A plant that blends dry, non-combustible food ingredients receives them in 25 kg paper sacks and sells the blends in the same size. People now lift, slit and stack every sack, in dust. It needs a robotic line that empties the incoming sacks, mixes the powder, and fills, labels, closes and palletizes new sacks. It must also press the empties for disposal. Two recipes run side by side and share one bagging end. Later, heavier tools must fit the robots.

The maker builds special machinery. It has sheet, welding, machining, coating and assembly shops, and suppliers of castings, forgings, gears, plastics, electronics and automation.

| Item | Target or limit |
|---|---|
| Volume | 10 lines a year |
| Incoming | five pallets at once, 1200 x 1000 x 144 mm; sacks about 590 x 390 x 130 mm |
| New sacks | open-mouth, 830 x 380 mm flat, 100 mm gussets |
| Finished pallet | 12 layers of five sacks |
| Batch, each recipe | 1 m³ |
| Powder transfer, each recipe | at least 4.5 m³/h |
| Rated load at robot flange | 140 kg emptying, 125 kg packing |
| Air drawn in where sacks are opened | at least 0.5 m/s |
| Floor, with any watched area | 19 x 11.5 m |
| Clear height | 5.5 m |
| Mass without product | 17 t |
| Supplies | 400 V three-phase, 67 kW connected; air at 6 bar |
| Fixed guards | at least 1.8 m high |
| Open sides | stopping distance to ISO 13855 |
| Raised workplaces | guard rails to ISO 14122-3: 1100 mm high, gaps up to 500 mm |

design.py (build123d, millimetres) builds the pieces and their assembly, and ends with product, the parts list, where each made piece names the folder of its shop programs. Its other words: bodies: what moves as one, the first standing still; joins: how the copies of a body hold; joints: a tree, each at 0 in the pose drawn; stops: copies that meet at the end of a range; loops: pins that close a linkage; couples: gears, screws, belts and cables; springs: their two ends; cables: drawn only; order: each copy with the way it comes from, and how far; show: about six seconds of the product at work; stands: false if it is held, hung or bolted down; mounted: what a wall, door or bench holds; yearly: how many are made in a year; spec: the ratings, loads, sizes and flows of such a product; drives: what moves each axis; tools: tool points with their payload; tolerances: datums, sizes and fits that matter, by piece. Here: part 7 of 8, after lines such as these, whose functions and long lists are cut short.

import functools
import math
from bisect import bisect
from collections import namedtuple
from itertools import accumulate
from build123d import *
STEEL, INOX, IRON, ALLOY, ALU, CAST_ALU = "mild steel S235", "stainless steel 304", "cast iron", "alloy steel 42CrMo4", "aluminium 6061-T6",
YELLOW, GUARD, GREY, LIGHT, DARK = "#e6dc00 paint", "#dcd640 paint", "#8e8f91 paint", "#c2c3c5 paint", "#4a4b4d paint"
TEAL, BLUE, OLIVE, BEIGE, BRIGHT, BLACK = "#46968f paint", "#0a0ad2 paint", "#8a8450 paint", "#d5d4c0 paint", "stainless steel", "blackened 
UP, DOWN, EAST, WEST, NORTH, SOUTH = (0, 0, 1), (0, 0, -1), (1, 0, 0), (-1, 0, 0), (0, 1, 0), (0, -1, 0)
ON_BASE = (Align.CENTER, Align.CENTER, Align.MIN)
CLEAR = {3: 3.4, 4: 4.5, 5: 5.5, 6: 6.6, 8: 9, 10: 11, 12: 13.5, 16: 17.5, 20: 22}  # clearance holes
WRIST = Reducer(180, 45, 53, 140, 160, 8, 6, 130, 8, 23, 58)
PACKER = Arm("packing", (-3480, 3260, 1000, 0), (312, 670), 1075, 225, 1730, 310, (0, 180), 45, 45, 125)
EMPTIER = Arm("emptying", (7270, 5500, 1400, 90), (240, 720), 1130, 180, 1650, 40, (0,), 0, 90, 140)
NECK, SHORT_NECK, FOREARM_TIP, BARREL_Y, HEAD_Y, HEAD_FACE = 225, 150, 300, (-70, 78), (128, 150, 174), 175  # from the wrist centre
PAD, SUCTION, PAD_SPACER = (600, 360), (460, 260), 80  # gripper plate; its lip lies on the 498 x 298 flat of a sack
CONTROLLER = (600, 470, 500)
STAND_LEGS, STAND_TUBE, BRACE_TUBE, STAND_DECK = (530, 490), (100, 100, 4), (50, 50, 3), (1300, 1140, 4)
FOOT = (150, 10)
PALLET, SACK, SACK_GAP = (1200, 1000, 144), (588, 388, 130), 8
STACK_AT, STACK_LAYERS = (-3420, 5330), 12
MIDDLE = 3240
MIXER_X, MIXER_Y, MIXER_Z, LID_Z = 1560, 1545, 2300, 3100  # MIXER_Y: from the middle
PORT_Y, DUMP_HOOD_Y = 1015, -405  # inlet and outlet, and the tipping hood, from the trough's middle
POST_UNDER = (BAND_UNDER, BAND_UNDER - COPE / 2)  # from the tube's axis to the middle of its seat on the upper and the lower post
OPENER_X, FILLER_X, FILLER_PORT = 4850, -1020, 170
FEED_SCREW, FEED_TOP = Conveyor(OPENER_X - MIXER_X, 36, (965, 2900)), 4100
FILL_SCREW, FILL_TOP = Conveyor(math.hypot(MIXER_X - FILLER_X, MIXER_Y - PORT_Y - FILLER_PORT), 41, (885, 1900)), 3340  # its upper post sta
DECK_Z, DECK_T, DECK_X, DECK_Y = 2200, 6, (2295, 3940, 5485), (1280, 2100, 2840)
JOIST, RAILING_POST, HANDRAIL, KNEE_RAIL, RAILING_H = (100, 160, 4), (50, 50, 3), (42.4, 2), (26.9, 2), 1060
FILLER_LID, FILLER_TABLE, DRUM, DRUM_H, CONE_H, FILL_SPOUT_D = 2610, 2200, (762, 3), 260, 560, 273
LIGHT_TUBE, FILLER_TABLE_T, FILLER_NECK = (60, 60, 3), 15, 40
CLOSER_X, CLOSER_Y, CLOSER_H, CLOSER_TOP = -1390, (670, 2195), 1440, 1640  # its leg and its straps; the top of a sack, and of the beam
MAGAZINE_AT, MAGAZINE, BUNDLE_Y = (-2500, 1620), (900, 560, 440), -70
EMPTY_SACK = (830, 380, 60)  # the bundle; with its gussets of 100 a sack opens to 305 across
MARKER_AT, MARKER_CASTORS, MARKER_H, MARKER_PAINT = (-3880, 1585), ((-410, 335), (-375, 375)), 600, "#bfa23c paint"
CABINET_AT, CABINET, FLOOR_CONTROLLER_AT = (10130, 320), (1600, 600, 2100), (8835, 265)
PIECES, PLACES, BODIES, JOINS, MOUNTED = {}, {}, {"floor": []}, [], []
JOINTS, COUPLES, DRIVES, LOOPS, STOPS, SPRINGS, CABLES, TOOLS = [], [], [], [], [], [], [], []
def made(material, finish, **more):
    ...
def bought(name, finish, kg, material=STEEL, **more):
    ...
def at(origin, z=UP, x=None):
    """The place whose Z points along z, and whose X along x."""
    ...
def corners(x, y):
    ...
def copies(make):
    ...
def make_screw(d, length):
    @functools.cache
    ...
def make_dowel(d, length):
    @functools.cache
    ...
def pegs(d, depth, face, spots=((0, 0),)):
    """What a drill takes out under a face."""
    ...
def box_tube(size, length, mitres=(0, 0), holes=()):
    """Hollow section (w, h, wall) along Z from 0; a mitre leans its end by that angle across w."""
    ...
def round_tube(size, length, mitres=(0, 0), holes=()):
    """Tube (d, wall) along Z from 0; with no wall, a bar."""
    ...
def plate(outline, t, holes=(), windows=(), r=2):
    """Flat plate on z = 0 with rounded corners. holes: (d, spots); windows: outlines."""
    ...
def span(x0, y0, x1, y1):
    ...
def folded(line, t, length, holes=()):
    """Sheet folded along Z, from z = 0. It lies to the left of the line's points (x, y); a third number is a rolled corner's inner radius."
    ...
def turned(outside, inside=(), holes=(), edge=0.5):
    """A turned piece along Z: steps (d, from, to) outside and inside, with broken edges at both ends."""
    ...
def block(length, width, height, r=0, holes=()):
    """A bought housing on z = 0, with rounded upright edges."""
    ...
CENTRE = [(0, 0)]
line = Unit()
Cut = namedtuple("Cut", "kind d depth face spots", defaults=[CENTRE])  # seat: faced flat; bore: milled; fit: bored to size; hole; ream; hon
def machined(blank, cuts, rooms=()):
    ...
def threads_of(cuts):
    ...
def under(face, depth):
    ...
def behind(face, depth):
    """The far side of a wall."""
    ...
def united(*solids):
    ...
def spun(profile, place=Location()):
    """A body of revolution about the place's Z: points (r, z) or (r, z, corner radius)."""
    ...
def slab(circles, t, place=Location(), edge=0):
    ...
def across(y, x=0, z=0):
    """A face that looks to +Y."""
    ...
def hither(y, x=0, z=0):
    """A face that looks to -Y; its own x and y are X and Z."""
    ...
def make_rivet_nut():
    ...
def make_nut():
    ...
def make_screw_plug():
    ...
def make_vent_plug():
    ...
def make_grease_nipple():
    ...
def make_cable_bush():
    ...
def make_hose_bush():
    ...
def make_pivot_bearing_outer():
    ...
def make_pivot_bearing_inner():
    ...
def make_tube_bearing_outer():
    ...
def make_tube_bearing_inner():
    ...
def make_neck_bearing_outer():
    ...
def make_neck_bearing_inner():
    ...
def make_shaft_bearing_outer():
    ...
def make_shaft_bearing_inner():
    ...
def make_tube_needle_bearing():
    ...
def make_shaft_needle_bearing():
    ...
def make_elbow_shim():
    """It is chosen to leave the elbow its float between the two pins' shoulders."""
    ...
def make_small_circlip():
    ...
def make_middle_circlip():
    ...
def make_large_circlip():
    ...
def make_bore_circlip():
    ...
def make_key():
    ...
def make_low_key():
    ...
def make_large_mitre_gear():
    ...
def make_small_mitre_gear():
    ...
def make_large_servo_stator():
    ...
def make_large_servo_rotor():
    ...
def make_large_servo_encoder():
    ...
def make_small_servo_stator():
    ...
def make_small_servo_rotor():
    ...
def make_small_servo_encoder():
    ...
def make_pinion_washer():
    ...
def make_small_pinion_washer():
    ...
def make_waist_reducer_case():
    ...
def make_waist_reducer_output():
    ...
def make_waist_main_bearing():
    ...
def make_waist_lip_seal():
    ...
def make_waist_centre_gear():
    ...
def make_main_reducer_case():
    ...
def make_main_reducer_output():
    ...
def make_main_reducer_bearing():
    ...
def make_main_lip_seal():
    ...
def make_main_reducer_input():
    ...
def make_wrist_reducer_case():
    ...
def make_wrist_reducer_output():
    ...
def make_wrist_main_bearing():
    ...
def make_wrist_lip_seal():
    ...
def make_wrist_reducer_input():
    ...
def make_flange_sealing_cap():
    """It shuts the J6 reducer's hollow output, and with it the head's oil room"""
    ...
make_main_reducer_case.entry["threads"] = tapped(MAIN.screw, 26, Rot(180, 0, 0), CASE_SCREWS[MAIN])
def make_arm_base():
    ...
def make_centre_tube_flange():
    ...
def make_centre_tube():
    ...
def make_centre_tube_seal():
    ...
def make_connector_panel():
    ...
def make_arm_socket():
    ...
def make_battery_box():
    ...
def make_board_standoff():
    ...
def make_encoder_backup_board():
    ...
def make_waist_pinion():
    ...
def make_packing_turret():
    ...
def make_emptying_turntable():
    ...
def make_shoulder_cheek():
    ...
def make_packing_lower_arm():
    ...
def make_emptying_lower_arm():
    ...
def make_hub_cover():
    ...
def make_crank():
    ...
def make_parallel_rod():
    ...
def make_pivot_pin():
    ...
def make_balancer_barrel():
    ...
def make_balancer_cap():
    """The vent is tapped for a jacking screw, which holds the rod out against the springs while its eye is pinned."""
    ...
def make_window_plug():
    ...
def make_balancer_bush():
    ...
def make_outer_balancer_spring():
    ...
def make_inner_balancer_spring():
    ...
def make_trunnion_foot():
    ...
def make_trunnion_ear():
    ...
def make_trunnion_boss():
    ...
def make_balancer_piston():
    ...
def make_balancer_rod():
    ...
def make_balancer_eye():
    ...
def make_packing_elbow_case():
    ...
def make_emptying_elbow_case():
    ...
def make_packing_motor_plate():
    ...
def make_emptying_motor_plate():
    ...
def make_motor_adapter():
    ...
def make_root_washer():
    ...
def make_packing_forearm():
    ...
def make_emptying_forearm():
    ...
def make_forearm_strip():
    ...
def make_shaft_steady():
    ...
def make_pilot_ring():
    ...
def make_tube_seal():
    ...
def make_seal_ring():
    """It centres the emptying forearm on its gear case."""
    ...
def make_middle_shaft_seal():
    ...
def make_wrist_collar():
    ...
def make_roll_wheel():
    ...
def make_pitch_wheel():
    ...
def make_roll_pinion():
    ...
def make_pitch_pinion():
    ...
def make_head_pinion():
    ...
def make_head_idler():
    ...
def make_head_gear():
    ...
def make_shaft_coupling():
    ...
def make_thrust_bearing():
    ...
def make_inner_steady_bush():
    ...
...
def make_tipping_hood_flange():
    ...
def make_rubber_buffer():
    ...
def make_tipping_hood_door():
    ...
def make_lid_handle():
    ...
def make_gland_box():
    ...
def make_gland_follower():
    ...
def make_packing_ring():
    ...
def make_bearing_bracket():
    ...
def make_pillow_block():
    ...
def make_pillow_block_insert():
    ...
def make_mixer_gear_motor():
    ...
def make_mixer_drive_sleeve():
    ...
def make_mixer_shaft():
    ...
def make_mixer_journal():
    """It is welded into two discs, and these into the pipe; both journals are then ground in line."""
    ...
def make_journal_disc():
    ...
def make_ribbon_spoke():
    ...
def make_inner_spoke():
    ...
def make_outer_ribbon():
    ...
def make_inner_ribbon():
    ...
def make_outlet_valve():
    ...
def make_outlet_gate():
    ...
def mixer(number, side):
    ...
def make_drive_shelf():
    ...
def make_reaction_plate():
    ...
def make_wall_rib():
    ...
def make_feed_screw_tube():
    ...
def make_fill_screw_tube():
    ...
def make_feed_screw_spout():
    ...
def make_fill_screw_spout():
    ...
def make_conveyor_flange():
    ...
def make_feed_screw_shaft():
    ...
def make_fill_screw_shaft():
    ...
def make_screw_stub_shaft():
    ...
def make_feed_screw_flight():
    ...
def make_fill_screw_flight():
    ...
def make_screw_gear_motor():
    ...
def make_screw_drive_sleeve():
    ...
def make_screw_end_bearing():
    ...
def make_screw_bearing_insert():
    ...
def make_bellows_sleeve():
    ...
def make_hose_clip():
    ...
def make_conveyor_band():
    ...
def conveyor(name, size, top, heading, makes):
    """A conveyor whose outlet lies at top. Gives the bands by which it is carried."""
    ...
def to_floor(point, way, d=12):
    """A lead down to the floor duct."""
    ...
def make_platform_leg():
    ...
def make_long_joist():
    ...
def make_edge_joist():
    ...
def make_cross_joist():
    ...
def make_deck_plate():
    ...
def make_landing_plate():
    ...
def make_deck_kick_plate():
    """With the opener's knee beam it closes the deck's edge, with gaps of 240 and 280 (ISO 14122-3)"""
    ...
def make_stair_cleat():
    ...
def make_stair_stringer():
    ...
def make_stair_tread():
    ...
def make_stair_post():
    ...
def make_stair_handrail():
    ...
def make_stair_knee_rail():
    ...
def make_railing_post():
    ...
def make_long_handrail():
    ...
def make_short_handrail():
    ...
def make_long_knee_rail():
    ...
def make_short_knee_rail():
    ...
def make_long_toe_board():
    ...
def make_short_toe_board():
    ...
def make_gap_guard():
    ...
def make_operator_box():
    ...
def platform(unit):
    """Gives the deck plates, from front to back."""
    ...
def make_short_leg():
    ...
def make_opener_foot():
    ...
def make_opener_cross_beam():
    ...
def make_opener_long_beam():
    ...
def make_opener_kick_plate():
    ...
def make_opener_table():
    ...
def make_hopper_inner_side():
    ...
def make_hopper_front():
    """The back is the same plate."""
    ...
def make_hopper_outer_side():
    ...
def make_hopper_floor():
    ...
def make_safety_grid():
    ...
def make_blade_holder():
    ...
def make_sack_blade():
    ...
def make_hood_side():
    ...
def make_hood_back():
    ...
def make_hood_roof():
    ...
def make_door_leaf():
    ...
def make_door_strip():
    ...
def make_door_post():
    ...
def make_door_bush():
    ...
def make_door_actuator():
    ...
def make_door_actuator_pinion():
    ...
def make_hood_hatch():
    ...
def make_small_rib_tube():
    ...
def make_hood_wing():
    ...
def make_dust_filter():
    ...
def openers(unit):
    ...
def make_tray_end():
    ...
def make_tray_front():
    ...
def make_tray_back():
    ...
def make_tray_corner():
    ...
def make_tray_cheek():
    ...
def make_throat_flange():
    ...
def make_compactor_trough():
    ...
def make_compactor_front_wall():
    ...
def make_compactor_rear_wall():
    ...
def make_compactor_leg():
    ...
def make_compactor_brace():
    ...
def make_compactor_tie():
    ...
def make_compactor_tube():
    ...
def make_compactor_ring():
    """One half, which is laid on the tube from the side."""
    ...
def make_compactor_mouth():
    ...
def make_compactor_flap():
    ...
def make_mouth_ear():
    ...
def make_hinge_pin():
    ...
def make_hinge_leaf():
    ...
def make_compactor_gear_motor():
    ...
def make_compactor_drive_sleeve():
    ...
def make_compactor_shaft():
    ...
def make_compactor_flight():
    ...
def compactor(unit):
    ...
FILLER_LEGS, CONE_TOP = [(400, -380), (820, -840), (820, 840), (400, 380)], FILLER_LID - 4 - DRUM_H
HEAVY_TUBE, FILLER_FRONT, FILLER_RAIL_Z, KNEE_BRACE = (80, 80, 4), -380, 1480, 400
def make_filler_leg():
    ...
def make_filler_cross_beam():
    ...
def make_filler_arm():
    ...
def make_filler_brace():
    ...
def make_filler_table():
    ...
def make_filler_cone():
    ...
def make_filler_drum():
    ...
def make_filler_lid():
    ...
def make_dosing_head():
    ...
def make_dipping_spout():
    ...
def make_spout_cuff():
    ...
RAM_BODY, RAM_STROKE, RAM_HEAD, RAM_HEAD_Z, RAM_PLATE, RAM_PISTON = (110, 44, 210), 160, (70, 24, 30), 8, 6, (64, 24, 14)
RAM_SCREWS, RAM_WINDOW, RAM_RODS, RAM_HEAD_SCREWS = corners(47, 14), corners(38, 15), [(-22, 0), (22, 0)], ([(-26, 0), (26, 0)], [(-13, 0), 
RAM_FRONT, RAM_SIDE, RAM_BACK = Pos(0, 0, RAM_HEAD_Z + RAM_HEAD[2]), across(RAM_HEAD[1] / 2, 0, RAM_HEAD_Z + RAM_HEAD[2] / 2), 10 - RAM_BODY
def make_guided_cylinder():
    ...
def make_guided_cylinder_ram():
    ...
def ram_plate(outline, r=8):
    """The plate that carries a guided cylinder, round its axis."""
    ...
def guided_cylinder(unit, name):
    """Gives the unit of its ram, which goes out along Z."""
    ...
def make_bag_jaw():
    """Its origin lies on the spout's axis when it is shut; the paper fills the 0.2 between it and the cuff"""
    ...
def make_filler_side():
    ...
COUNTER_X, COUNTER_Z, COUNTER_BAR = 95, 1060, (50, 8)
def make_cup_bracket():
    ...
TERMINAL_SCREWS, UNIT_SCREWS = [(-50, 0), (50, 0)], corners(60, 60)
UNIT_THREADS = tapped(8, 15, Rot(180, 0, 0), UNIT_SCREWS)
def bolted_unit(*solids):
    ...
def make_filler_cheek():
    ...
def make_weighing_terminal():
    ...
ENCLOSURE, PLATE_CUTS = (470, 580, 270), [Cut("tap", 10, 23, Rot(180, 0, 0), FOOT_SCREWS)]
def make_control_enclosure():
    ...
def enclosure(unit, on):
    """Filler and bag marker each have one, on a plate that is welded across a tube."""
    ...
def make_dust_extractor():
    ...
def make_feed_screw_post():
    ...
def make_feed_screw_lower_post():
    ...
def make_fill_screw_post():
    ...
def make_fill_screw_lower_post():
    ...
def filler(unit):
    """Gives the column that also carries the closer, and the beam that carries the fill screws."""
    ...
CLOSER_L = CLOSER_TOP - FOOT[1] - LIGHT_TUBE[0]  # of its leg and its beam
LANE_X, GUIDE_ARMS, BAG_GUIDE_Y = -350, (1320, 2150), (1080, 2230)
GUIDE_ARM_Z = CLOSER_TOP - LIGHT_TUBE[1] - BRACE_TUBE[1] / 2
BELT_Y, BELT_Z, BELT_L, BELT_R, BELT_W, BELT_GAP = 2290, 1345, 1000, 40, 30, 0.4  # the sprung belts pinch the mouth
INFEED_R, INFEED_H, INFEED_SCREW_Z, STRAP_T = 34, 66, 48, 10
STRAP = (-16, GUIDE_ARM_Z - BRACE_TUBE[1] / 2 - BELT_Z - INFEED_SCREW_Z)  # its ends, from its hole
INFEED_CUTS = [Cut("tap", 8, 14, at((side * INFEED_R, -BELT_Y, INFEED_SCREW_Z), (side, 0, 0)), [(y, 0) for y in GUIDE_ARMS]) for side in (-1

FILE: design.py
HEAD_AT, TABLE_HALF, GUIDE_ARM_END = (130, 2400), 130, LIGHT_TUBE[0] / 2 - RIB_TUBE_L
TABLE_ROOT = CLOSER_Y[1] - LIGHT_TUBE[0] / 2 - 10 - HEAD_AT[1]


@made(STEEL, LIGHT)
def make_closer_tube():
    return box_tube(LIGHT_TUBE, CLOSER_L)


@made(STEEL, LIGHT)
def make_flat_strap():
    return plate(span(-15, STRAP[0], 15, STRAP[1]), STRAP_T, [(CLEAR[8], CENTRE)])


INFEED = "sprung belt infeed unit, 1000 between pulleys, 15 m/min, with gear motor 400 V 60 W"


def infeed_outline(r):
    return [(0, -BELT_L, r), (0, 0, r)]


@bought(INFEED, DARK, 7.2, ALU, threads=threads_of(INFEED_CUTS))
def make_infeed_frame():
    """The belt is drawn as part of its frame"""
    motor = turned([(64, INFEED_H, INFEED_H + 50), (58, INFEED_H + 50, INFEED_H + 170)], edge=3)
    return machined(united(slab(infeed_outline(BELT_R), BELT_W), slab(infeed_outline(INFEED_R), INFEED_H), motor), [*INFEED_CUTS, Cut("bore", 60.1, BELT_W, Rot(180, 0, 0)), Cut("bore", 20.1, INFEED_H, Rot(180, 0, 0))])


@bought(INFEED, "steel", 0.7)
def make_infeed_pulley():
    return turned([(60, 0, BELT_W - 0.1), (20, BELT_W - 0.1, INFEED_H - 0.1)])


@made(INOX, BRIGHT)
def make_bag_guide():
    return round_tube(KNEE_RAIL, BAG_GUIDE_Y[1] - BAG_GUIDE_Y[0])


@made(STEEL, "#5a5838 paint")
def make_bag_apron():
    return plate(corners(280, 340), 4, r=20)


@made(STEEL, GREY)
def make_closer_table():
    return plate(span(-330, TABLE_ROOT, 220, TABLE_HALF), 10, [(CLEAR[8], UNIT_SCREWS)], r=15)


SEWING_HEAD, CONE_SPOTS = "bag sewing head with motor and thread stand, 400 V 0.55 kW", [(0, 10), (60, 220)]
NEEDLE_X, MAST_AT, TENSIONERS = LANE_X - HEAD_AT[0], (230, -60), (30, 180, 350, 700)
HANDWHEEL_FACE = hither(-62, -280, 110)


def sewing_stand():
    pins = [Pos(*spot) * turned([(50, 20, 150), (150, 150, 200), (20, 200, 470)]) for spot in CONE_SPOTS]
    tensioners = [solid for z in TENSIONERS for solid in (*pegs(50, 28, Pos(*MAST_AT, z + 28)), at((*MAST_AT, z + 14), EAST) * turned([(26, -46, -34), (12, -34, 34), (26, 34, 46)]))]
    return bolted_unit(Pos(25, 90) * block(470, 380, 24, 30), Pos(180, 140, 24) * block(150, 270, 170, 16), Pos(*MAST_AT) * turned([(24, 20, 780)]), *pins, *tensioners)


@bought(SEWING_HEAD, "#77787b paint", 35, IRON, threads=UNIT_THREADS)
def make_sewing_head():
    """The looper's housing and the needle's lie on either side of the throat, under the arm."""
    frame = hither(60) * slab([(-205, 25, 25), (-235, 160, 25), (-330, 200, 40), (NEEDLE_X - 30, 190, 45), (NEEDLE_X - 50, 25, 25)], 122, edge=8)
    jaws = Pos(NEEDLE_X, 0, -60) * block(150, 110, 90, 20)
    bars = [at((NEEDLE_X - 70, y, z), WEST) * turned([(30, 0, 24), (12, 24, 50)]) for y, z in ((-22, 70), (22, 70), (0, 130))]
    discs = [hither(-60, x, 185) * turned([(12, 0, 12), (40, 12, 20), (22, 20, 38)]) for x in (-460, -400)]
    covers = [hither(-60, -440, 100) * block(150, 90, 8, 12), Pos(-360, 0, 230) * turned([(20, 0, 20), (40, 20, 60)], edge=3)]
    guard = hither(95) * slab([(NEEDLE_X - 70, 200, 45), (-280, 130, 68)], 36, edge=6)
    return machined(united(sewing_stand(), frame, jaws, *bars, *discs, *covers, guard), [Cut("bore", 20.1, 80.1, HANDWHEEL_FACE)], [Pos(NEEDLE_X, 0, -60) * block(12, 130, 90)])


@bought(SEWING_HEAD, "#3c78b4 paint", 6.6, ALU)
def make_sewing_motor():
    with BuildPart() as motor:
        add(turned([(80, 0, 14), (104, 14, 130), (120, 130, 170)], edge=4))
        with Locations((0, 0, 20)):
            with PolarLocations(54, 16):
                Box(12, 4, 110, align=ON_BASE)
    return motor.part


@bought(SEWING_HEAD, "steel", 2)
def make_sewing_handwheel():
    return turned([(20, -80, 0.1), (40, 0.1, 10), (120, 10, 30)], edge=2)


@bought("cone of bag twine", "#f0eeda plastic", 2.5, "PP", prop=True)
def make_thread_cone():
    return united(spun([(10.5, 0), (100, 0, 10), (95, 240, 15), (10.5, 240)]))


@made(STEEL, GUARD)
def make_magazine_base():
    length, width, height = MAGAZINE
    return folded([(width / 2, 0), (width / 2, height), (-width / 2, height), (-width / 2, 0)], 3, length)


@made(STEEL, GUARD)
def make_magazine_fence():
    return plate([(-250, 0), (250, 0), (250, 130), (-150, 130)], 3, r=8)


@bought("bundle of empty paper sacks", "white plastic", 6, "card", prop=True)
def make_empty_sacks():
    return block(*EMPTY_SACK, 10)


# A finger bears on the rear edge of the bundle, so that the arm draws off the top sack alone.
RETAINER_AT = (-300, BUNDLE_Y + EMPTY_SACK[1] / 2 + STRAP[1] - 12)
RETAINER_Z = MAGAZINE[2] + EMPTY_SACK[2] + STRAP_T + RAM_STROKE + RAM_FRONT.position.Z

# The marker's slide sets printer and applicator to the label's place on the sack; the printer feeds each label sideways onto the pad, which strokes toward the arm.
CASTOR_H, MARKER_COLUMN, MARKER_TOP, ENCLOSURE_AT = 120, (-335, 275), 1020, (-185, 790)
CROSS_SLIDE, UPRIGHT_SLIDE, UPRIGHT_X, UPRIGHT_DROP = (890, 80, 90), (90, 70, 660), 660, 550
SLIDER, SLIDE_TRAVEL = (100, 50, 16), [-30, 40]
CROSS_WAY = hither(-CROSS_SLIDE[1] / 2, UPRIGHT_X - 10, CROSS_SLIDE[2] / 2)
HEAD_SEAT, HEAD_SEAT_SCREWS = at((UPRIGHT_X - UPRIGHT_SLIDE[0] / 2, -(CROSS_SLIDE[1] + UPRIGHT_SLIDE[1]) / 2 - 1, MARKER_H + 170 - MARKER_TOP), WEST), corners(18, 80)
PRINTER_AT, TAMP_AT, TAMP_PAD, HEAD_RIB_X = (-45, 55), (182, 145, 150), (110, 110, 12), MARKER_COLUMN[0] + HEAD_SEAT.position.X - 6
BRACKET_HALF = 62


@made(STEEL, GREY)
def make_cylinder_bracket():
    return ram_plate(span(-BRACKET_HALF, -TAMP_AT[2], HEAD_RIB_X - TAMP_AT[0], 40), 10)


@bought("levelling castor 75 with weld plate, set down on its pad", DARK, 1.1)
def make_levelling_castor():
    return united(Pos(0, 0, CASTOR_H - 6) * block(90, 90, 6, 10), turned([(64, 0, 16), (24, 16, 50), (76, 50, CASTOR_H - 6)]), Pos(0, -42, 40) * block(46, 70, 60, 8), *pegs(75, 30, at((15, -72, 42), EAST)))


POSITIONER = "ball screw slide unit, stroke 70, with drop arm and closed-loop stepper motor 24 V 50 W with encoder"
DROP_ARM_CUTS = [Cut("tap", 8, 16, HEAD_SEAT, HEAD_SEAT_SCREWS)]


def runner(travel=(0, 0), play=0):
    """The T-shaped block that runs in the slide; with travel and play, the way for it. Screw and nut lie inside"""
    length, width, t = SLIDER[0] + travel[1] - travel[0], SLIDER[1] + play, SLIDER[2]
    return CROSS_WAY * Pos(sum(travel) / 2, 0, -t - 8 - play / 2) * united(block(length, width, t + play), block(length, width - 26, t + 10))


@bought(POSITIONER, "#a9aaac paint", 9, ALU, threads=threads_of(PLATE_CUTS))
def make_cross_slide():
    length, _, height = CROSS_SLIDE
    middle = UPRIGHT_X + 90 - length / 2
    grooves = [Pos(middle, y, height - 6) * block(length, 8, 6) for y in (-20, 20)]
    body = united(Pos(middle, 0) * block(*CROSS_SLIDE), block(FOOT[0], FOOT[0], 26, 8), at((middle - length / 2, 0, height / 2), WEST) * block(60, 60, 50, 8))
    return machined(body, PLATE_CUTS, [runner(SLIDE_TRAVEL, 0.1), *grooves])


@bought(POSITIONER, MARKER_PAINT, 6, ALU, threads=threads_of(DROP_ARM_CUTS))
def make_slide_drop_arm():
    foot = Pos(UPRIGHT_X, HEAD_SEAT.position.Y, -UPRIGHT_DROP)
    return machined(united(foot * block(*UPRIGHT_SLIDE, 6), under(foot, -UPRIGHT_SLIDE[2]) * block(60, 60, 50, 8), runner()), DROP_ARM_CUTS)


@made(STEEL, MARKER_PAINT)
def make_marker_table():
    """Its end is folded up into a rib, which is screwed to the drop arm."""
    seat, rear = Pos(*MARKER_COLUMN, MARKER_TOP - MARKER_H) * HEAD_SEAT, MARKER_COLUMN[1] - CROSS_SLIDE[1] / 2
    rib = [(-330, -20), (rear, -20), (rear, 296), (-120, 296), (-330, 206)]
    with BuildPart() as table:
        add(hither(300) * folded([(-200, 0), (HEAD_RIB_X + 6, 0), (HEAD_RIB_X + 6, 300)], 6, 700))
        add(at((-250, 0, 0), EAST) * plate(rib, 600, [(70, [(-190, 126), (-60, 156), (70, 156)])], r=10), mode=Mode.INTERSECT)
    return machined(table.part, [Cut("hole", CLEAR[8], 6, Pos(*PRINTER_AT, 6), UNIT_SCREWS), Cut("hole", CLEAR[8], 6, under(seat, -6), HEAD_SEAT_SCREWS)])


LABEL_REELS = [(-72, -250), (78, -230)]


@bought("label printer with peel plate, unwinder and liner rewinder, 24 V 150 W", "#2c5c9c paint", 15, threads=UNIT_THREADS)
def make_label_printer():
    engine = [block(300, 280, 190, 14), Pos(-85, 0, 190) * block(110, 260, 24, 10), Pos(95, 0, 190) * block(90, 260, 14, 10), *pegs(22, 250, across(125, 10, 198), [(-14, 0), (14, 0)])]
    reels = [Pos(*spot, 30) * turned([(40, 0, 10), (140, 10, 14), (124, 14, 120), (40, 120, 135)]) for spot in LABEL_REELS]
    return bolted_unit(*engine, *reels, Pos(135, 135, TAMP_AT[2] - 55) * block(66, 6, 110), Pos(0, -230) * block(290, 200, 30, 30))


@bought("vacuum tamp pad for labels 100 x 100, with its ejector, 6 bar", "white plastic", 0.25, "acetal (POM)")
def make_label_pad():
    top = Pos(0, 0, TAMP_PAD[2])
    return block(*TAMP_PAD, 6, pegs(CLEAR[6], TAMP_PAD[2], top, RAM_HEAD_SCREWS[0]) + pegs(11, 7, top, RAM_HEAD_SCREWS[0]) + pegs(3, 6, top, corners(40, 40) + corners(14, 28)))


@bought("two-door control cabinet 1600 x 600 x 2100 with isolator, breakers, 24 V power supply, inverters and safety controller, 400 V 160 A", "#a9aaac paint", 420)
def make_control_cabinet():
    width, depth, height = CABINET
    with BuildPart() as part:
        Box(width - 20, depth - 50, 100, align=ON_BASE)
        add(Pos(0, 10, 100) * block(width, depth - 20, height - 100, 5))
        with Locations(hither(20 - depth / 2, 0, height / 2 + 50)):
            with GridLocations(width / 2, 0, 2, 1):
                Box(width / 2 - 8, height - 110, 20, align=ON_BASE)
            with Locations((40, 0)):
                Box(30, 170, 40, align=ON_BASE)
    return part.part


def closer(column):
    """Its head stands on a boom from the filler's column, so that the floor under it stays clear."""
    unit, half = line.moved(Pos(CLOSER_X, 0)), LIGHT_TUBE[0] / 2
    top, root = unit.moved(Pos(*HEAD_AT, CLOSER_H)), FILLER_X + FILLER_LEGS[1][0] - HEAVY_TUBE[0] / 2
    boom = line.put(make_filler_arm, at((root, HEAD_AT[1], CLOSER_H - HEAVY_TUBE[1] / 2), WEST), column, SOUTH)
    line.put(make_filler_brace, at((root, HEAD_AT[1], CLOSER_H - HEAVY_TUBE[1] - KNEE_BRACE), (-1, 0, 1), (-1, 0, -1)), [column, boom], SOUTH)
    leg, table = unit.put(make_closer_tube, Pos(0, CLOSER_Y[0], FOOT[1]), unit.anchor(make_foot_plate, Pos(0, CLOSER_Y[0]))), top.put(make_closer_table, on=boom)
    beam = unit.put(make_closer_tube, at((0, CLOSER_Y[0] - half, CLOSER_TOP - half), NORTH), leg)
    for x in (-half - STRAP_T, half):
        unit.put(make_flat_strap, at((x, CLOSER_Y[1], CLOSER_H + 10 - STRAP[0]), EAST), [table, beam])
    arms = [unit.put(make_rib_tube, at((GUIDE_ARM_END, y, GUIDE_ARM_Z), EAST), beam, WEST) for y in GUIDE_ARMS]
    lane, reach = unit.moved(Pos(LANE_X, 0)), BELT_GAP / 2 + BELT_R + INFEED_R
    for s in (-1, 1):
        hangers = [lane.put(make_flat_strap, at((s * reach - STRAP_T * (s < 0), y, BELT_Z + INFEED_SCREW_Z), EAST), arm, DOWN) for y, arm in zip(GUIDE_ARMS, arms)]
        lane.put(make_bag_guide, at((s * (reach - KNEE_RAIL[0] / 2), BAG_GUIDE_Y[0], CLOSER_H - KNEE_RAIL[0] / 2), NORTH), hangers, DOWN)
    for number, s in ((1, 1), (2, -1)):
        belt, name = lane.moved(Pos(s * (reach - INFEED_R), BELT_Y, BELT_Z)), f"infeed {number}"
        parts = [belt.add(make_infeed_frame), belt.add(make_infeed_pulley, body=name)]
        belt.step(parts, DOWN)
        belt.screws(8, 20, under(INFEED_CUTS[s > 0].face, -STRAP_T), INFEED_CUTS[0].spots)
        belt.hinge(name, "floor", name, axis=(0, 0, -s))
        DRIVES.append({"joint": name, "by": parts, "rated": 7, "peak": 12, "speed": 360, "brake": False})
        cable(6, [belt.via((0, 0, INFEED_H + 170), UP), unit.via((LANE_X + 150, BELT_Y - 15, CLOSER_H + 190), EAST), top.via((60, -125, 110), EAST), top.via((150, 5, 100), NORTH)])
    unit.put(make_bag_apron, at((half, CLOSER_Y[0] + 370, CLOSER_TOP - 350), EAST), beam)
    unit.put(make_gap_guard, Pos(LANE_X + 75, BELT_Y - 40 - RAILING_H, GUIDE_ARM_Z + BRACE_TUBE[1] / 2), arms)
    seat = top.moved(Pos(0, 0, 10))
    wheel = seat.moved(HANDWHEEL_FACE, "sewing")
    head, shaft = seat.add(make_sewing_head), wheel.add(make_sewing_handwheel)
    top.step([head, shaft, seat.add(make_sewing_motor, across(95, NEEDLE_X - 70, 200))])
    wheel.hinge(wheel.body, "floor", wheel.body)
    DRIVES.append({"joint": wheel.body, "by": [head, shaft], "rated": 3.7, "peak": 8, "speed": 8400, "brake": False})  # 1400 stitches a minute, 11 long
    for spot in CONE_SPOTS:
        top.put(make_thread_cone, Pos(*spot, 210), head, how="rests")
    top.screws(8, 20, Rot(180, 0, 0), UNIT_SCREWS)
    lead(top, 8, ((255, 200, 90), EAST), ((360, 120, 70), SOUTH), ((360, 0, 0), DOWN))
    lead(seat, 8, ((105, 120, 80), WEST), ((-300, 200, 120), WEST), ((NEEDLE_X - 12, 200, 200), WEST))


def magazine():
    unit = line.moved(Pos(*MAGAZINE_AT))
    length, width, height = MAGAZINE
    base = unit.anchor(make_magazine_base, at((-length / 2, 0, 0), EAST))
    for x in (20 - length / 2, length / 2 - 23):
        unit.put(make_magazine_fence, at((x, 0, height), EAST), base)
    unit.put(make_empty_sacks, Pos(0, BUNDLE_Y, height), base, how="rests")
    half = BRACE_TUBE[0] / 2
    x, y = RETAINER_AT[0] + BRACKET_HALF + half, width / 2 + half
    post = unit.put(make_short_brace, Pos(x, y, 160), base, NORTH)
    unit.put(make_cylinder_bracket, Pos(*RETAINER_AT, RETAINER_Z - RAM_PLATE) * Rot(0, 0, 180), post, WEST)
    ram = guided_cylinder(unit.moved(at((*RETAINER_AT, RETAINER_Z), DOWN)), "sack retainer")
    ram.put(make_flat_strap, RAM_FRONT, travel=60)
    ram.screws(8, 20, under(RAM_FRONT, -STRAP_T), CENTRE)
    box = unit.moved(at((x + half, y, height + 90), EAST))
    device(box, make_junction_box, post)
    lead(unit, 6, ((x + 55, y, height + 165), UP), ((x + 55, RETAINER_AT[1], RETAINER_Z + 60), UP), ((RETAINER_AT[0] + RAM_BODY[0] / 2, RETAINER_AT[1], RETAINER_Z + 150), WEST))
    to_floor(box.point((20, -75, 30)), DOWN, 6)


def print_head(unit):
    """Printer and applicator on their table, whose top is at z = 0."""
    sheet = unit.put(make_marker_table, Pos(0, 0, -6))
    unit.put(make_cylinder_bracket, hither(TAMP_AT[1] + RAM_PLATE, *TAMP_AT[::2]), sheet)
    ram = guided_cylinder(unit.moved(across(TAMP_AT[1], *TAMP_AT[::2])), "label pad")
    ram.put(make_label_pad, RAM_FRONT)
    ram.screws(6, 20, under(RAM_FRONT, 7 - TAMP_PAD[2]), RAM_HEAD_SCREWS[0])
    unit.put(make_label_printer, Pos(*PRINTER_AT), way=WEST)
    unit.screws(8, 20, behind(Pos(*PRINTER_AT), 6), UNIT_SCREWS)
    lead(unit, 6, ((TAMP_AT[0], TAMP_AT[1] - RAM_BODY[2], TAMP_AT[2]), SOUTH), ((TAMP_AT[0] - 30, -100, 80), DOWN), ((PRINTER_AT[0] + 150, -50, 40), WEST))


def bag_marker():
    unit, (x, y), half, name = line.moved(Pos(*MARKER_AT)), MARKER_COLUMN, BRACE_TUBE[0] / 2, "marker traverse"
    beside_column, (sides, ends) = STAND_TUBE[0] / 2 + half, MARKER_CASTORS
    runners = [unit.put(make_short_brace, at((side, -SHORT_BRACE_L / 2, CASTOR_H + half), NORTH), [unit.anchor(make_levelling_castor, Pos(side, end)) for end in ends]) for side in sides]
    ties = [unit.put(make_short_brace, at(((sum(sides) - SHORT_BRACE_L) / 2, end, CASTOR_H + 3 * half), EAST), runners) for end in (-330, y - beside_column, y + beside_column)]
    column = unit.put(make_short_leg, at((x, y, MARKER_TOP - FOOT[1]), DOWN), [runners[0], *ties[1:]])
    arm = unit.put(make_short_brace, at((x + beside_column, -SHORT_BRACE_L / 2 - 60, ENCLOSURE_AT[1]), NORTH), column)
    box = unit.moved(at((x + STAND_TUBE[0] / 2, *ENCLOSURE_AT), WEST, SOUTH))
    enclosure(box, arm)
    boom = unit.moved(at((x + 100, y - beside_column, 865), WEST))  # it leads the supply cable out, clear of the castors
    boom.put(make_foot_plate, Pos(0, 0, SHORT_BRACE_L), boom.put(make_short_brace, on=column))
    top = unit.moved(Pos(x, y, MARKER_TOP))
    top.put(make_foot_plate, Pos(0, 0, -FOOT[1]), column)
    slide = [top.add(make_cross_slide), top.add(make_slide_drop_arm, body=name)]
    top.step(slide)
    top.screws(10, 30, behind(Location(), FOOT[1]), FOOT_SCREWS)
    JOINTS.append({"name": name, "type": "slide", "on": "floor", "moves": name, "at": top.point(CROSS_WAY.position), "axis": top.way(EAST), "range": SLIDE_TRAVEL})
    STOPS.extend({"joint": name, "at": end, "between": slide} for end in SLIDE_TRAVEL)
    DRIVES.append({"joint": name, "by": slide, "rated": 700, "peak": 1100, "speed": 100, "brake": False})  # 0.65 Nm on a lead of 5
    table = unit.aside(Pos(0, 0, MARKER_H + 6), name)
    print_head(table)
    unit.take(table, [(-5, 0, 0), (0, -700, 0)])
    top.moved(body=name).screws(8, 20, under(HEAD_SEAT, -6), HEAD_SEAT_SCREWS)
    # The drag chain and its loop are drawn as strands
    side, front = UPRIGHT_X + UPRIGHT_SLIDE[0] / 2, HEAD_SEAT.position.Y
    cable(22, [top.via((200, 0, 102), WEST), top.via((-110, 0, 102), WEST), top.via((-150, 0, 135), UP), top.via((-110, 0, 168), EAST), top.via((UPRIGHT_X - 30, front, 135), EAST, name)], "#8e8f91 plastic")
    cable(22, [top.via(point, way, name) for point, way in (((side, front, 90), (1, 0, 1)), ((side + 80, front, 60), DOWN), ((side + 80, front, -380), DOWN), ((side, front, -455), WEST))], "black plastic")
    lead(unit, 8, ((x - 160, ENCLOSURE_AT[0] + ENCLOSURE[0] / 2, 1040), NORTH), ((x - 165, y - 30, MARKER_TOP + 45), NORTH))
    cable(8, [box.via((-150, -200, FOOT[1]), DOWN), unit.via((-255, 60, 640), NORTH), table.via((PRINTER_AT[0] - 150, 140, 60), EAST)])
    lead(unit, 8, ((x - 100, ENCLOSURE_AT[0] + ENCLOSURE[0] / 2, 865), NORTH), ((x - 100, y - beside_column - half, 865), NORTH))
    to_floor(boom.point((0, half, SHORT_BRACE_L - 40)), DOWN, 8)


def cabinets():
    line.anchor(make_control_cabinet, Pos(*CABINET_AT))
    line.anchor(make_robot_controller, Pos(*FLOOR_CONTROLLER_AT))  # it stands by its weight
    to_floor((CABINET_AT[0], CABINET_AT[1] + CABINET[1] / 2, 260), (0, 0.6, -0.8), 36)
    to_floor((FLOOR_CONTROLLER_AT[0], FLOOR_CONTROLLER_AT[1] + CONTROLLER[1] / 2, 220), NORTH, 24)
    lead(line, 20, ((CABINET_AT[0] - CABINET[0] / 2 + 10, 450, 30), WEST), ((FLOOR_CONTROLLER_AT[0] + CONTROLLER[0] / 2, 450, 30), WEST))


def floor_post(make, place, band):
    line.put(make, place * Pos(0, 0, FOOT[1]), [line.anchor(make_foot_plate, place), band])


def process_plant():
    middle = line.moved(Pos(0, MIDDLE))
    column, beam = filler(middle.moved(Pos(FILLER_X, 0)))
    skew = math.degrees(math.atan2(MIXER_Y - PORT_Y - FILLER_PORT, MIXER_X - FILLER_X))
    back = lambda size, band: Pos(size.bands[band] - POST_UNDER[band] * math.sin(math.radians(size.slope)), 0)
    for number, s in ((1, -1), (2, 1)):
        top = (FILLER_X, MIDDLE + s * FILLER_PORT, FILL_TOP)
        unit, bands = conveyor(f"fill screw {number}", FILL_SCREW, top, s * skew, (make_fill_screw_tube, make_fill_screw_spout, make_fill_screw_shaft, make_fill_screw_flight))
        line.put(make_fill_screw_post, Pos(*top[:2], FILLER_TABLE) * Rot(0, 0, s * skew) * back(FILL_SCREW, 0), [beam, bands[0]])
        floor_post(make_fill_screw_lower_post, Pos(*top[:2]) * Rot(0, 0, s * skew) * back(FILL_SCREW, 1), bands[1])
        line.take(unit)
    mixer(1, -1)
    mixer(2, 1)
    decks = platform(middle)
    for number, s in ((1, -1), (2, 1)):
        top = (MIXER_X, MIDDLE + s * (MIXER_Y - PORT_Y), FEED_TOP)
        unit, bands = conveyor(f"feed screw {number}", FEED_SCREW, top, 0, (make_feed_screw_tube, make_feed_screw_spout, make_feed_screw_shaft, make_feed_screw_flight))
        line.put(make_feed_screw_post, Pos(*top[:2], DECK_Z) * back(FEED_SCREW, 0), [decks[number], bands[0]])
        floor_post(make_feed_screw_lower_post, Pos(*top[:2]) * back(FEED_SCREW, 1), bands[1])
        line.take(unit)
    compactor(middle)
    openers(middle)
    closer(column)


packing_station()
emptying_station()
stands()
fences()
process_plant()
magazine()
bag_marker()
cabinets()

if __name__ == "__main__":
    assembly = Compound(children=[
        *copies(make_pedestal_foot),  # Pedestal foot
        *copies(make_pedestal_end),  # Pedestal end
        *copies(make_pedestal_side),  # Pedestal side
        *copies(make_pedestal_top),  # Pedestal top
        *copies(make_fork_pocket),  # Fork pocket
        *copies(make_dowel(16, 40)),  # Dowel 16x40
        *copies(make_arm_base),  # Arm base
        *copies(make_screw(20, 70)),  # Screw M20x70
        *copies(make_connector_panel),  # Connector panel
        *copies(make_board_standoff),  # Board standoff
        *copies(make_encoder_backup_board),  # Encoder backup board
        *copies(make_screw(4, 10)),  # Screw M4x10
        *copies(make_arm_socket),  # Arm socket
        *copies(make_hose_bush),  # Hose bush

        *copies(make_battery_box),  # Battery box
        *copies(make_screw(6, 20)),  # Screw M6x20
        *copies(make_centre_tube_flange),  # Centre tube flange
        *copies(make_centre_tube),  # Centre tube
        *copies(make_waist_reducer_case),  # Waist reducer case
        *copies(make_waist_reducer_output),  # Waist reducer output
        *copies(make_waist_centre_gear),  # Waist centre gear
        *copies(make_waist_main_bearing),  # Waist main bearing
        *copies(make_waist_lip_seal),  # Waist lip seal
        *copies(make_screw(12, 100)),  # Screw M12x100
        *copies(make_packing_turret),  # Packing turret
        *copies(make_centre_tube_seal),  # Centre tube seal
        *copies(make_cable_bush),  # Cable bush
        *copies(make_grease_nipple),  # Grease nipple
        *copies(make_screw_plug),  # Screw plug
        *copies(make_screw(16, 55)),  # Screw M16x55
        *copies(make_large_servo_stator),  # Large servo stator
        *copies(make_large_servo_encoder),  # Large servo encoder
        *copies(make_large_servo_rotor),  # Large servo rotor
        *copies(make_waist_pinion),  # Waist pinion
        *copies(make_pinion_washer),  # Pinion washer
        *copies(make_screw(8, 20)),  # Screw M8x20
        *copies(make_screw(12, 35)),  # Screw M12x35
        *copies(make_main_reducer_case),  # Main reducer case
        *copies(make_main_reducer_output),  # Main reducer output
        *copies(make_main_reducer_input),  # Main reducer input
        *copies(make_main_reducer_bearing),  # Main reducer bearing
        *copies(make_main_lip_seal),  # Main lip seal
        *copies(make_screw(12, 60)),  # Screw M12x60
        *copies(make_packing_lower_arm),  # Packing lower arm
        *copies(make_hub_cover),  # Hub cover
        *copies(make_trunnion_foot),  # Trunnion foot
        *copies(make_trunnion_ear),  # Trunnion ear
        *copies(make_trunnion_boss),  # Trunnion boss
        *copies(make_balancer_barrel),  # Balancer barrel
        *copies(make_balancer_bush),  # Balancer bush
        *copies(make_pivot_bearing_outer),  # Pivot bearing outer
        *copies(make_pivot_bearing_inner),  # Pivot bearing inner
        *copies(make_balancer_rod),  # Balancer rod
        *copies(make_balancer_eye),  # Balancer eye
        *copies(make_outer_balancer_spring),  # Outer balancer spring
        *copies(make_inner_balancer_spring),  # Inner balancer spring
        *copies(make_balancer_piston),  # Balancer piston
        *copies(make_balancer_cap),  # Balancer cap
        *copies(make_pivot_pin),  # Pivot pin
        *copies(make_window_plug),  # Window plug
        *copies(make_packing_elbow_case),  # Packing elbow case
        *copies(make_tube_needle_bearing),  # Tube needle bearing
        *copies(make_wrist_case),  # Wrist case
        *copies(make_neck_bearing_outer),  # Neck bearing outer
        *copies(make_neck_bearing_inner),  # Neck bearing inner
        *copies(make_packing_middle_shaft),  # Packing middle shaft
        *copies(make_middle_circlip),  # Middle circlip
        *copies(make_shaft_needle_bearing),  # Shaft needle bearing
        *copies(make_neck_sleeve),  # Neck sleeve
        *copies(make_inner_steady_bush),  # Inner steady bush
        *copies(make_large_mitre_spacer),  # Large mitre spacer
        *copies(make_low_key),  # Low key
        *copies(make_large_mitre_gear),  # Large mitre gear
        *copies(make_packing_inner_shaft),  # Packing inner shaft
        *copies(make_thrust_bearing),  # Thrust bearing
        *copies(make_key),  # Key
        *copies(make_small_mitre_gear),  # Small mitre gear
        *copies(make_small_circlip),  # Small circlip
        *copies(make_wrist_reducer_case),  # Wrist reducer case
        *copies(make_wrist_reducer_output),  # Wrist reducer output
        *copies(make_wrist_reducer_input),  # Wrist reducer input
        *copies(make_wrist_main_bearing),  # Wrist main bearing
        *copies(make_wrist_lip_seal),  # Wrist lip seal
        *copies(make_pitch_sleeve),  # Pitch sleeve
        *copies(make_large_circlip),  # Large circlip
        *copies(make_screw(8, 50)),  # Screw M8x50
        *copies(make_cross_shaft),  # Cross shaft
        *copies(make_small_mitre_spacer),  # Small mitre spacer
        *copies(make_wrist_cover),  # Wrist cover
        *copies(make_shaft_bearing_outer),  # Shaft bearing outer
        *copies(make_shaft_bearing_inner),  # Shaft bearing inner
        *copies(make_dowel(8, 16)),  # Dowel 8x16
        *copies(make_wrist_head),  # Wrist head
        *copies(make_screw(8, 30)),  # Screw M8x30
        *copies(make_lay_shaft),  # Lay shaft
        *copies(make_bore_circlip),  # Bore circlip
        *copies(make_head_gear),  # Head gear
        *copies(make_head_idler),  # Head idler
        *copies(make_idler_pin),  # Idler pin
        *copies(make_head_pinion),  # Head pinion
        *copies(make_head_gasket),  # Head gasket
        *copies(make_head_cover),  # Head cover
        *copies(make_vent_plug),  # Vent plug
        *copies(make_flange_stub),  # Flange stub
        *copies(make_flange_sealing_cap),  # Flange sealing cap
        *copies(make_tube_bearing_outer),  # Tube bearing outer
        *copies(make_tube_bearing_inner),  # Tube bearing inner
        *copies(make_packing_outer_shaft),  # Packing outer shaft
        *copies(make_outer_steady_bush),  # Outer steady bush
        *copies(make_wrist_collar),  # Wrist collar
        *copies(make_tube_seal),  # Tube seal
        *copies(make_packing_forearm),  # Packing forearm
        *copies(make_pilot_ring),  # Pilot ring
        *copies(make_root_washer),  # Root washer
        *copies(make_screw(10, 40)),  # Screw M10x40
        *copies(make_roll_wheel),  # Roll wheel
        *copies(make_pitch_wheel),  # Pitch wheel
        *copies(make_packing_motor_plate),  # Packing motor plate
        *copies(make_screw(6, 30)),  # Screw M6x30
        *copies(make_shaft_coupling),  # Shaft coupling
        *copies(make_small_servo_stator),  # Small servo stator
        *copies(make_small_servo_encoder),  # Small servo encoder
        *copies(make_small_servo_rotor),  # Small servo rotor
        *copies(make_roll_pinion),  # Roll pinion
        *copies(make_small_pinion_washer),  # Small pinion washer
        *copies(make_pitch_pinion),  # Pitch pinion
        *copies(make_motor_adapter),  # Motor adapter
        *copies(make_screw(8, 60)),  # Screw M8x60
        *copies(make_gripper_spacer),  # Gripper spacer
        *copies(make_bagging_plate),  # Bagging plate
        *copies(make_mouth_cup),  # Mouth cup
        *copies(make_jaw_actuator),  # Jaw actuator
        *copies(make_jaw_actuator_table),  # Jaw actuator table
        *copies(make_mouth_jaw),  # Mouth jaw
        *copies(make_screw(10, 30)),  # Screw M10x30
        *copies(make_suction_frame),  # Suction frame
        *copies(make_suction_screen),  # Suction screen
        *copies(make_suction_lip),  # Suction lip
        *copies(make_suction_filter),  # Suction filter
        *copies(make_vacuum_ejector),  # Vacuum ejector
        *copies(make_short_hose_holder),  # Short hose holder
        *copies(make_rail_tie),  # Rail tie
        *copies(make_anchor_sleeve),  # Anchor sleeve
        *copies(make_chain_trough),  # Chain trough
        *copies(make_rivet_nut),  # Rivet nut
        *copies(make_chain_bracket),  # Chain bracket
        *copies(make_rail_beam),  # Rail beam
        *copies(make_rail_end_stop),  # Rail end stop
        *copies(make_guide_seat),  # Guide seat
        *copies(make_guide_rail),  # Guide rail
        *copies(make_guide_block),  # Guide block
        *copies(make_rack),  # Rack
        *copies(make_rail_buffer),  # Rail buffer
        *copies(make_carriage_plate),  # Carriage plate
        *copies(make_riser_end),  # Riser end
        *copies(make_riser_side),  # Riser side
        *copies(make_controller_shelf),  # Controller shelf
        *copies(make_riser_top),  # Riser top
        *copies(make_drip_shelf),  # Drip shelf
        *copies(make_riser_band),  # Riser band
        *copies(make_robot_controller),  # Robot controller
        *copies(make_rail_gearbox),  # Rail gearbox
        *copies(make_rail_gearbox_output),  # Rail gearbox output
        *copies(make_rail_gearbox_input),  # Rail gearbox input
        *copies(make_rack_pinion),  # Rack pinion
        *copies(make_drive_cover),  # Drive cover
        *copies(make_drive_cover_side),  # Drive cover side
        *copies(make_emptying_turntable),  # Emptying turntable
        *copies(make_shoulder_cheek),  # Shoulder cheek
        *copies(make_emptying_lower_arm),  # Emptying lower arm
        *copies(make_crank),  # Crank
        *copies(make_emptying_elbow_case),  # Emptying elbow case
        *copies(make_elbow_shim),  # Elbow shim
        *copies(make_parallel_rod),  # Parallel rod
        *copies(make_emptying_wrist_case),  # Emptying wrist case
        *copies(make_emptying_middle_shaft),  # Emptying middle shaft
        *copies(make_bearing_sleeve),  # Bearing sleeve
        *copies(make_middle_shaft_seal),  # Middle shaft seal
        *copies(make_emptying_inner_shaft),  # Emptying inner shaft
        *copies(make_seal_ring),  # Seal ring
        *copies(make_emptying_forearm),  # Emptying forearm
        *copies(make_rubber_buffer),  # Rubber buffer
        *copies(make_forearm_strip),  # Forearm strip
        *copies(make_shaft_steady),  # Shaft steady
        *copies(make_emptying_motor_plate),  # Emptying motor plate
        *copies(make_gripper_plate),  # Gripper plate
        *copies(make_needle_gripper),  # Needle gripper
        *copies(make_needle_bar),  # Needle bar
        *copies(make_side_housing),  # Side housing
        *copies(make_small_rib_tube),  # Small rib tube
        *copies(make_clamp_arm),  # Clamp arm
        *copies(make_long_hose_holder),  # Long hose holder
        *copies(make_elbow_box),  # Elbow box
        *copies(make_valve_panel),  # Valve panel
        *copies(make_air_unit),  # Air unit
        *copies(make_valve_island),  # Valve island
        *copies(make_connector_hood),  # Connector hood
        *copies(make_foot_plate),  # Foot plate
        *copies(make_stand_leg),  # Stand leg
        *copies(make_stand_long_brace),  # Stand long brace
        *copies(make_short_brace),  # Short brace
        *copies(make_device_plate),  # Device plate
        *copies(make_junction_box),  # Junction box
        *copies(make_stand_deck),  # Stand deck
        *copies(make_pallet_sensor),  # Pallet sensor
        *copies(make_pallet),  # Pallet
        *copies(make_sack),  # Sack
        *copies(make_post_foot),  # Post foot
        *copies(make_fence_post),  # Fence post
        *copies(make_post_cap),  # Post cap
        *copies(make_panel_stile),  # Panel stile
        *copies(make_panel_rail),  # Panel rail
        *copies(make_panel_mesh),  # Panel mesh
        *copies(make_narrow_rail),  # Narrow rail
        *copies(make_narrow_mesh),  # Narrow mesh
        *copies(make_area_scanner),  # Area scanner
        *copies(make_stop_station),  # Stop station
        *copies(make_low_mesh),  # Low mesh
        *copies(make_panel_infill),  # Panel infill
        *copies(make_light_curtain),  # Light curtain
        *copies(make_filler_leg),  # Filler leg
        *copies(make_filler_cross_beam),  # Filler cross beam
        *copies(make_filler_brace),  # Filler brace
        *copies(make_filler_cheek),  # Filler cheek
        *copies(make_filler_arm),  # Filler arm
        *copies(make_control_enclosure),  # Control enclosure
        *copies(make_filler_table),  # Filler table
        *copies(make_filler_cone),  # Filler cone
        *copies(make_filler_drum),  # Filler drum
        *copies(make_filler_lid),  # Filler lid
        *copies(make_inlet_stub),  # Inlet stub
        *copies(make_dosing_head),  # Dosing head
        *copies(make_dipping_spout),  # Dipping spout
        *copies(make_spout_cuff),  # Spout cuff
        *copies(make_cup_bracket),  # Cup bracket
        *copies(make_filler_side),  # Filler side
        *copies(make_guided_cylinder),  # Guided cylinder
        *copies(make_guided_cylinder_ram),  # Guided cylinder ram
        *copies(make_bag_jaw),  # Bag jaw
        *copies(make_dust_extractor),  # Dust extractor
        *copies(make_weighing_terminal),  # Weighing terminal
        *copies(make_fill_screw_tube),  # Fill screw tube
        *copies(make_conveyor_band),  # Conveyor band
        *copies(make_fill_screw_spout),  # Fill screw spout
        *copies(make_conveyor_flange),  # Conveyor flange
        *copies(make_fill_screw_shaft),  # Fill screw shaft
        *copies(make_fill_screw_flight),  # Fill screw flight
        *copies(make_screw_stub_shaft),  # Screw stub shaft
        *copies(make_screw_gear_motor),  # Screw gear motor
        *copies(make_screw_drive_sleeve),  # Screw drive sleeve
        *copies(make_screw_end_bearing),  # Screw end bearing
        *copies(make_screw_bearing_insert),  # Screw bearing insert
        *copies(make_bellows_sleeve),  # Bellows sleeve
        *copies(make_hose_clip),  # Hose clip
        *copies(make_fill_screw_post),  # Fill screw post
        *copies(make_fill_screw_lower_post),  # Fill screw lower post
        *copies(make_large_foot_plate),  # Large foot plate
        *copies(make_mixer_frame_tube),  # Mixer frame tube
        *copies(make_mixer_long_brace),  # Mixer long brace
        *copies(make_frame_gusset),  # Frame gusset
        *copies(make_load_cell),  # Load cell
        *copies(make_trough_keel),  # Trough keel
        *copies(make_trough_side),  # Trough side
        *copies(make_mixer_shaft),  # Mixer shaft
        *copies(make_mixer_journal),  # Mixer journal
        *copies(make_journal_disc),  # Journal disc
        *copies(make_inner_spoke),  # Inner spoke
        *copies(make_inner_ribbon),  # Inner ribbon
        *copies(make_ribbon_spoke),  # Ribbon spoke
        *copies(make_outer_ribbon),  # Outer ribbon
        *copies(make_trough_flange),  # Trough flange
        *copies(make_mixer_drive_wall),  # Mixer drive wall
        *copies(make_mixer_sole),  # Mixer sole
        *copies(make_gland_box),  # Gland box
        *copies(make_bearing_bracket),  # Bearing bracket
        *copies(make_drive_shelf),  # Drive shelf
        *copies(make_reaction_plate),  # Reaction plate
        *copies(make_wall_rib),  # Wall rib
        *copies(make_packing_ring),  # Packing ring
        *copies(make_gland_follower),  # Gland follower
        *copies(make_pillow_block),  # Pillow block
        *copies(make_pillow_block_insert),  # Pillow block insert
        *copies(make_nut),  # Nut
        *copies(make_mixer_gear_motor),  # Mixer gear motor
        *copies(make_mixer_drive_sleeve),  # Mixer drive sleeve
        *copies(make_mixer_end_wall),  # Mixer end wall
        *copies(make_mixer_door_frame),  # Mixer door frame
        *copies(make_mixer_door_gasket),  # Mixer door gasket
        *copies(make_mixer_door),  # Mixer door
        *copies(make_rib_tube),  # Rib tube
        *copies(make_outlet_valve),  # Outlet valve
        *copies(make_outlet_gate),  # Outlet gate
        *copies(make_mixer_lid),  # Mixer lid
        *copies(make_port_cover),  # Port cover
        *copies(make_inlet_stack),  # Inlet stack
        *copies(make_stack_flange),  # Stack flange
        *copies(make_stack_lid),  # Stack lid
        *copies(make_tipping_hood),  # Tipping hood
        *copies(make_tipping_hood_flange),  # Tipping hood flange
        *copies(make_tipping_hood_roof),  # Tipping hood roof
        *copies(make_tipping_hood_door),  # Tipping hood door
        *copies(make_lid_handle),  # Lid handle
        *copies(make_hinge_pin),  # Hinge pin
        *copies(make_hinge_leaf),  # Hinge leaf
        *copies(make_platform_leg),  # Platform leg
        *copies(make_long_joist),  # Long joist
        *copies(make_edge_joist),  # Edge joist
        *copies(make_cross_joist),  # Cross joist
        *copies(make_deck_plate),  # Deck plate
        *copies(make_landing_plate),  # Landing plate
        *copies(make_stair_stringer),  # Stair stringer
        *copies(make_stair_tread),  # Stair tread
        *copies(make_stair_post),  # Stair post
        *copies(make_stair_knee_rail),  # Stair knee rail
        *copies(make_stair_handrail),  # Stair handrail
        *copies(make_stair_cleat),  # Stair cleat
        *copies(make_railing_post),  # Railing post
        *copies(make_long_toe_board),  # Long toe board
        *copies(make_long_knee_rail),  # Long knee rail
        *copies(make_long_handrail),  # Long handrail
        *copies(make_gap_guard),  # Gap guard
        *copies(make_short_toe_board),  # Short toe board
        *copies(make_short_knee_rail),  # Short knee rail
        *copies(make_short_handrail),  # Short handrail
        *copies(make_operator_box),  # Operator box
        *copies(make_deck_kick_plate),  # Deck kick plate
        *copies(make_feed_screw_tube),  # Feed screw tube
        *copies(make_feed_screw_spout),  # Feed screw spout
        *copies(make_feed_screw_shaft),  # Feed screw shaft
        *copies(make_feed_screw_flight),  # Feed screw flight
        *copies(make_feed_screw_post),  # Feed screw post
        *copies(make_feed_screw_lower_post),  # Feed screw lower post
        *copies(make_compactor_leg),  # Compactor leg
        *copies(make_compactor_tie),  # Compactor tie
        *copies(make_compactor_brace),  # Compactor brace
        *copies(make_compactor_trough),  # Compactor trough
        *copies(make_compactor_rear_wall),  # Compactor rear wall
        *copies(make_compactor_front_wall),  # Compactor front wall
        *copies(make_compactor_tube),  # Compactor tube
        *copies(make_compactor_ring),  # Compactor ring
        *copies(make_compactor_mouth),  # Compactor mouth
        *copies(make_mouth_ear),  # Mouth ear
        *copies(make_compactor_shaft),  # Compactor shaft
        *copies(make_compactor_flight),  # Compactor flight
        *copies(make_compactor_gear_motor),  # Compactor gear motor
        *copies(make_compactor_drive_sleeve),  # Compactor drive sleeve
        *copies(make_compactor_flap),  # Compactor flap
        *copies(make_throat_flange),  # Throat flange
        *copies(make_tray_end),  # Tray end
        *copies(make_tray_front),  # Tray front
        *copies(make_tray_back),  # Tray back
        *copies(make_tray_corner),  # Tray corner
        *copies(make_tray_cheek),  # Tray cheek
        *copies(make_opener_table),  # Opener table
        *copies(make_hopper_inner_side),  # Hopper inner side
        *copies(make_hopper_front),  # Hopper front
        *copies(make_hopper_outer_side),  # Hopper outer side
        *copies(make_hopper_floor),  # Hopper floor
        *copies(make_opener_long_beam),  # Opener long beam
        *copies(make_short_leg),  # Short leg
        *copies(make_opener_foot),  # Opener foot
        *copies(make_opener_cross_beam),  # Opener cross beam
        *copies(make_opener_kick_plate),  # Opener kick plate
        *copies(make_hood_back),  # Hood back
        *copies(make_hood_side),  # Hood side
        *copies(make_hood_roof),  # Hood roof
        *copies(make_dust_filter),  # Dust filter
        *copies(make_hood_hatch),  # Hood hatch
        *copies(make_door_bush),  # Door bush
        *copies(make_door_actuator),  # Door actuator
        *copies(make_door_actuator_pinion),  # Door actuator pinion
        *copies(make_door_post),  # Door post
        *copies(make_door_leaf),  # Door leaf
        *copies(make_door_strip),  # Door strip
        *copies(make_hood_wing),  # Hood wing
        *copies(make_safety_grid),  # Safety grid
        *copies(make_blade_holder),  # Blade holder
        *copies(make_sack_blade),  # Sack blade
        *copies(make_closer_tube),  # Closer tube
        *copies(make_closer_table),  # Closer table
        *copies(make_flat_strap),  # Flat strap
        *copies(make_bag_guide),  # Bag guide
        *copies(make_infeed_frame),  # Infeed frame
        *copies(make_infeed_pulley),  # Infeed pulley
        *copies(make_bag_apron),  # Bag apron
        *copies(make_sewing_head),  # Sewing head
        *copies(make_sewing_handwheel),  # Sewing handwheel
        *copies(make_sewing_motor),  # Sewing motor
        *copies(make_thread_cone),  # Thread cone
        *copies(make_magazine_base),  # Magazine base
        *copies(make_magazine_fence),  # Magazine fence
        *copies(make_empty_sacks),  # Empty sacks
        *copies(make_cylinder_bracket),  # Cylinder bracket
        *copies(make_levelling_castor),  # Levelling castor
        *copies(make_cross_slide),  # Cross slide
        *copies(make_slide_drop_arm),  # Slide drop arm
        *copies(make_marker_table),  # Marker table
        *copies(make_label_pad),  # Label pad
        *copies(make_label_printer),  # Label printer
        *copies(make_control_cabinet),  # Control cabinet
    ])

# The emptying arm takes a sack from a stand, through an opener's doors onto its blade, and back over the tray.
# The packing arm takes an empty sack from the magazine, has it labelled, opens it, holds it while the spout dips in and the jaws seal it for filling, shuts its mouth, leads it through the closer and stacks it.
TOOL_LENGTH = HEAD_FACE + WRIST.face + PAD_SPACER + PAD_FACE


def arm_angles(arm, out, up):
    """The lower arm's lean and the forearm's dip for a place of the wrist, from the arm's foot."""
    r, h, fore = out - arm.shoulder[0], up - arm.shoulder[1], math.hypot(arm.reach, arm.offset)
    lean = math.atan2(r, h) - math.acos((arm.lower ** 2 + r * r + h * h - fore ** 2) / (2 * arm.lower * math.hypot(r, h)))
    return math.degrees(lean), math.degrees(math.atan2(arm.offset, arm.reach) - math.atan2(h - arm.lower * math.cos(lean), r - arm.lower * math.sin(lean)))


def tool_down(j2, j3):
    return {"emptying J2": round(j2, 2), "emptying J3": round(j3, 2), "emptying J4": -round(j3, 2)}


def over_sack(lift):
    return tool_down(*arm_angles(EMPTIER, FIRST_SACK.X - EMPTIER.place[0], FIRST_SACK.Z + lift + TOOL_LENGTH - EMPTIER.place[2]))


def pad_at(x, y, z, tilt=0, heading=0):
    """The packing arm's angles for a place of its pad, which looks to +X, turned by the heading, or down at a tilt of 90."""
    arm, out = PACKER, Plane(Rot(0, 0, heading) * Rot(0, tilt, 0)).x_dir
    wrist = Vector(x, y, z) - Vector(arm.place[:3]) - out * TOOL_LENGTH
    lean, dip = arm_angles(arm, math.hypot(wrist.X, wrist.Y), wrist.Z)
    swing, bend = math.degrees(math.atan2(wrist.Y, wrist.X)), 1 if tilt else -1
    hand = Plane(Rot(0, -dip, 0) * Rot(0, 0, heading - swing) * Rot(0, tilt, 0))
    roll, pitch, twist = map(math.degrees, (math.atan2(bend * hand.x_dir.Y, -bend * hand.x_dir.Z), bend * math.acos(hand.x_dir.X), math.atan2(bend * hand.y_dir.X, bend * hand.z_dir.X)))
    return {f"packing J{k}": round(angle, 2) for k, angle in enumerate((swing, lean, dip - lean - arm.elbow_pose, roll, pitch - arm.wrist_pose, twist), 1)}


BUNDLE, BUNDLE_TOP, STACK_TOP = (MAGAZINE_AT[0], MAGAZINE_AT[1] + BUNDLE_Y), MAGAZINE[2] + EMPTY_SACK[2], PALLET[2] + (STACK_LAYERS + 1) * SACK[2]
OPEN_Z, SEWN_Z, LANE = COUNTER_Z - MOUTH_Y, CLOSER_H - EMPTY_SACK[0] / 2, CLOSER_X + LANE_X
DOORS, BAG_JAWS, GRIP = ("opener door 3", "opener door 4"), ("bag jaw 1", "bag jaw 2"), ("needles 1", "needles 2")
FIRST_SACK = PLACES["Sack"][11].position + (0, 0, SACK[2])
LABEL = Vector(*MARKER_AT, MARKER_H + 6) + TAMP_AT + (SLIDE_TRAVEL[1], RAM_FRONT.position.Z + TAMP_PAD[2] + RAM_STROKE + 1, 0)
BESIDE_LABEL = pad_at(*LABEL + (650, 200, 100), heading=-90)
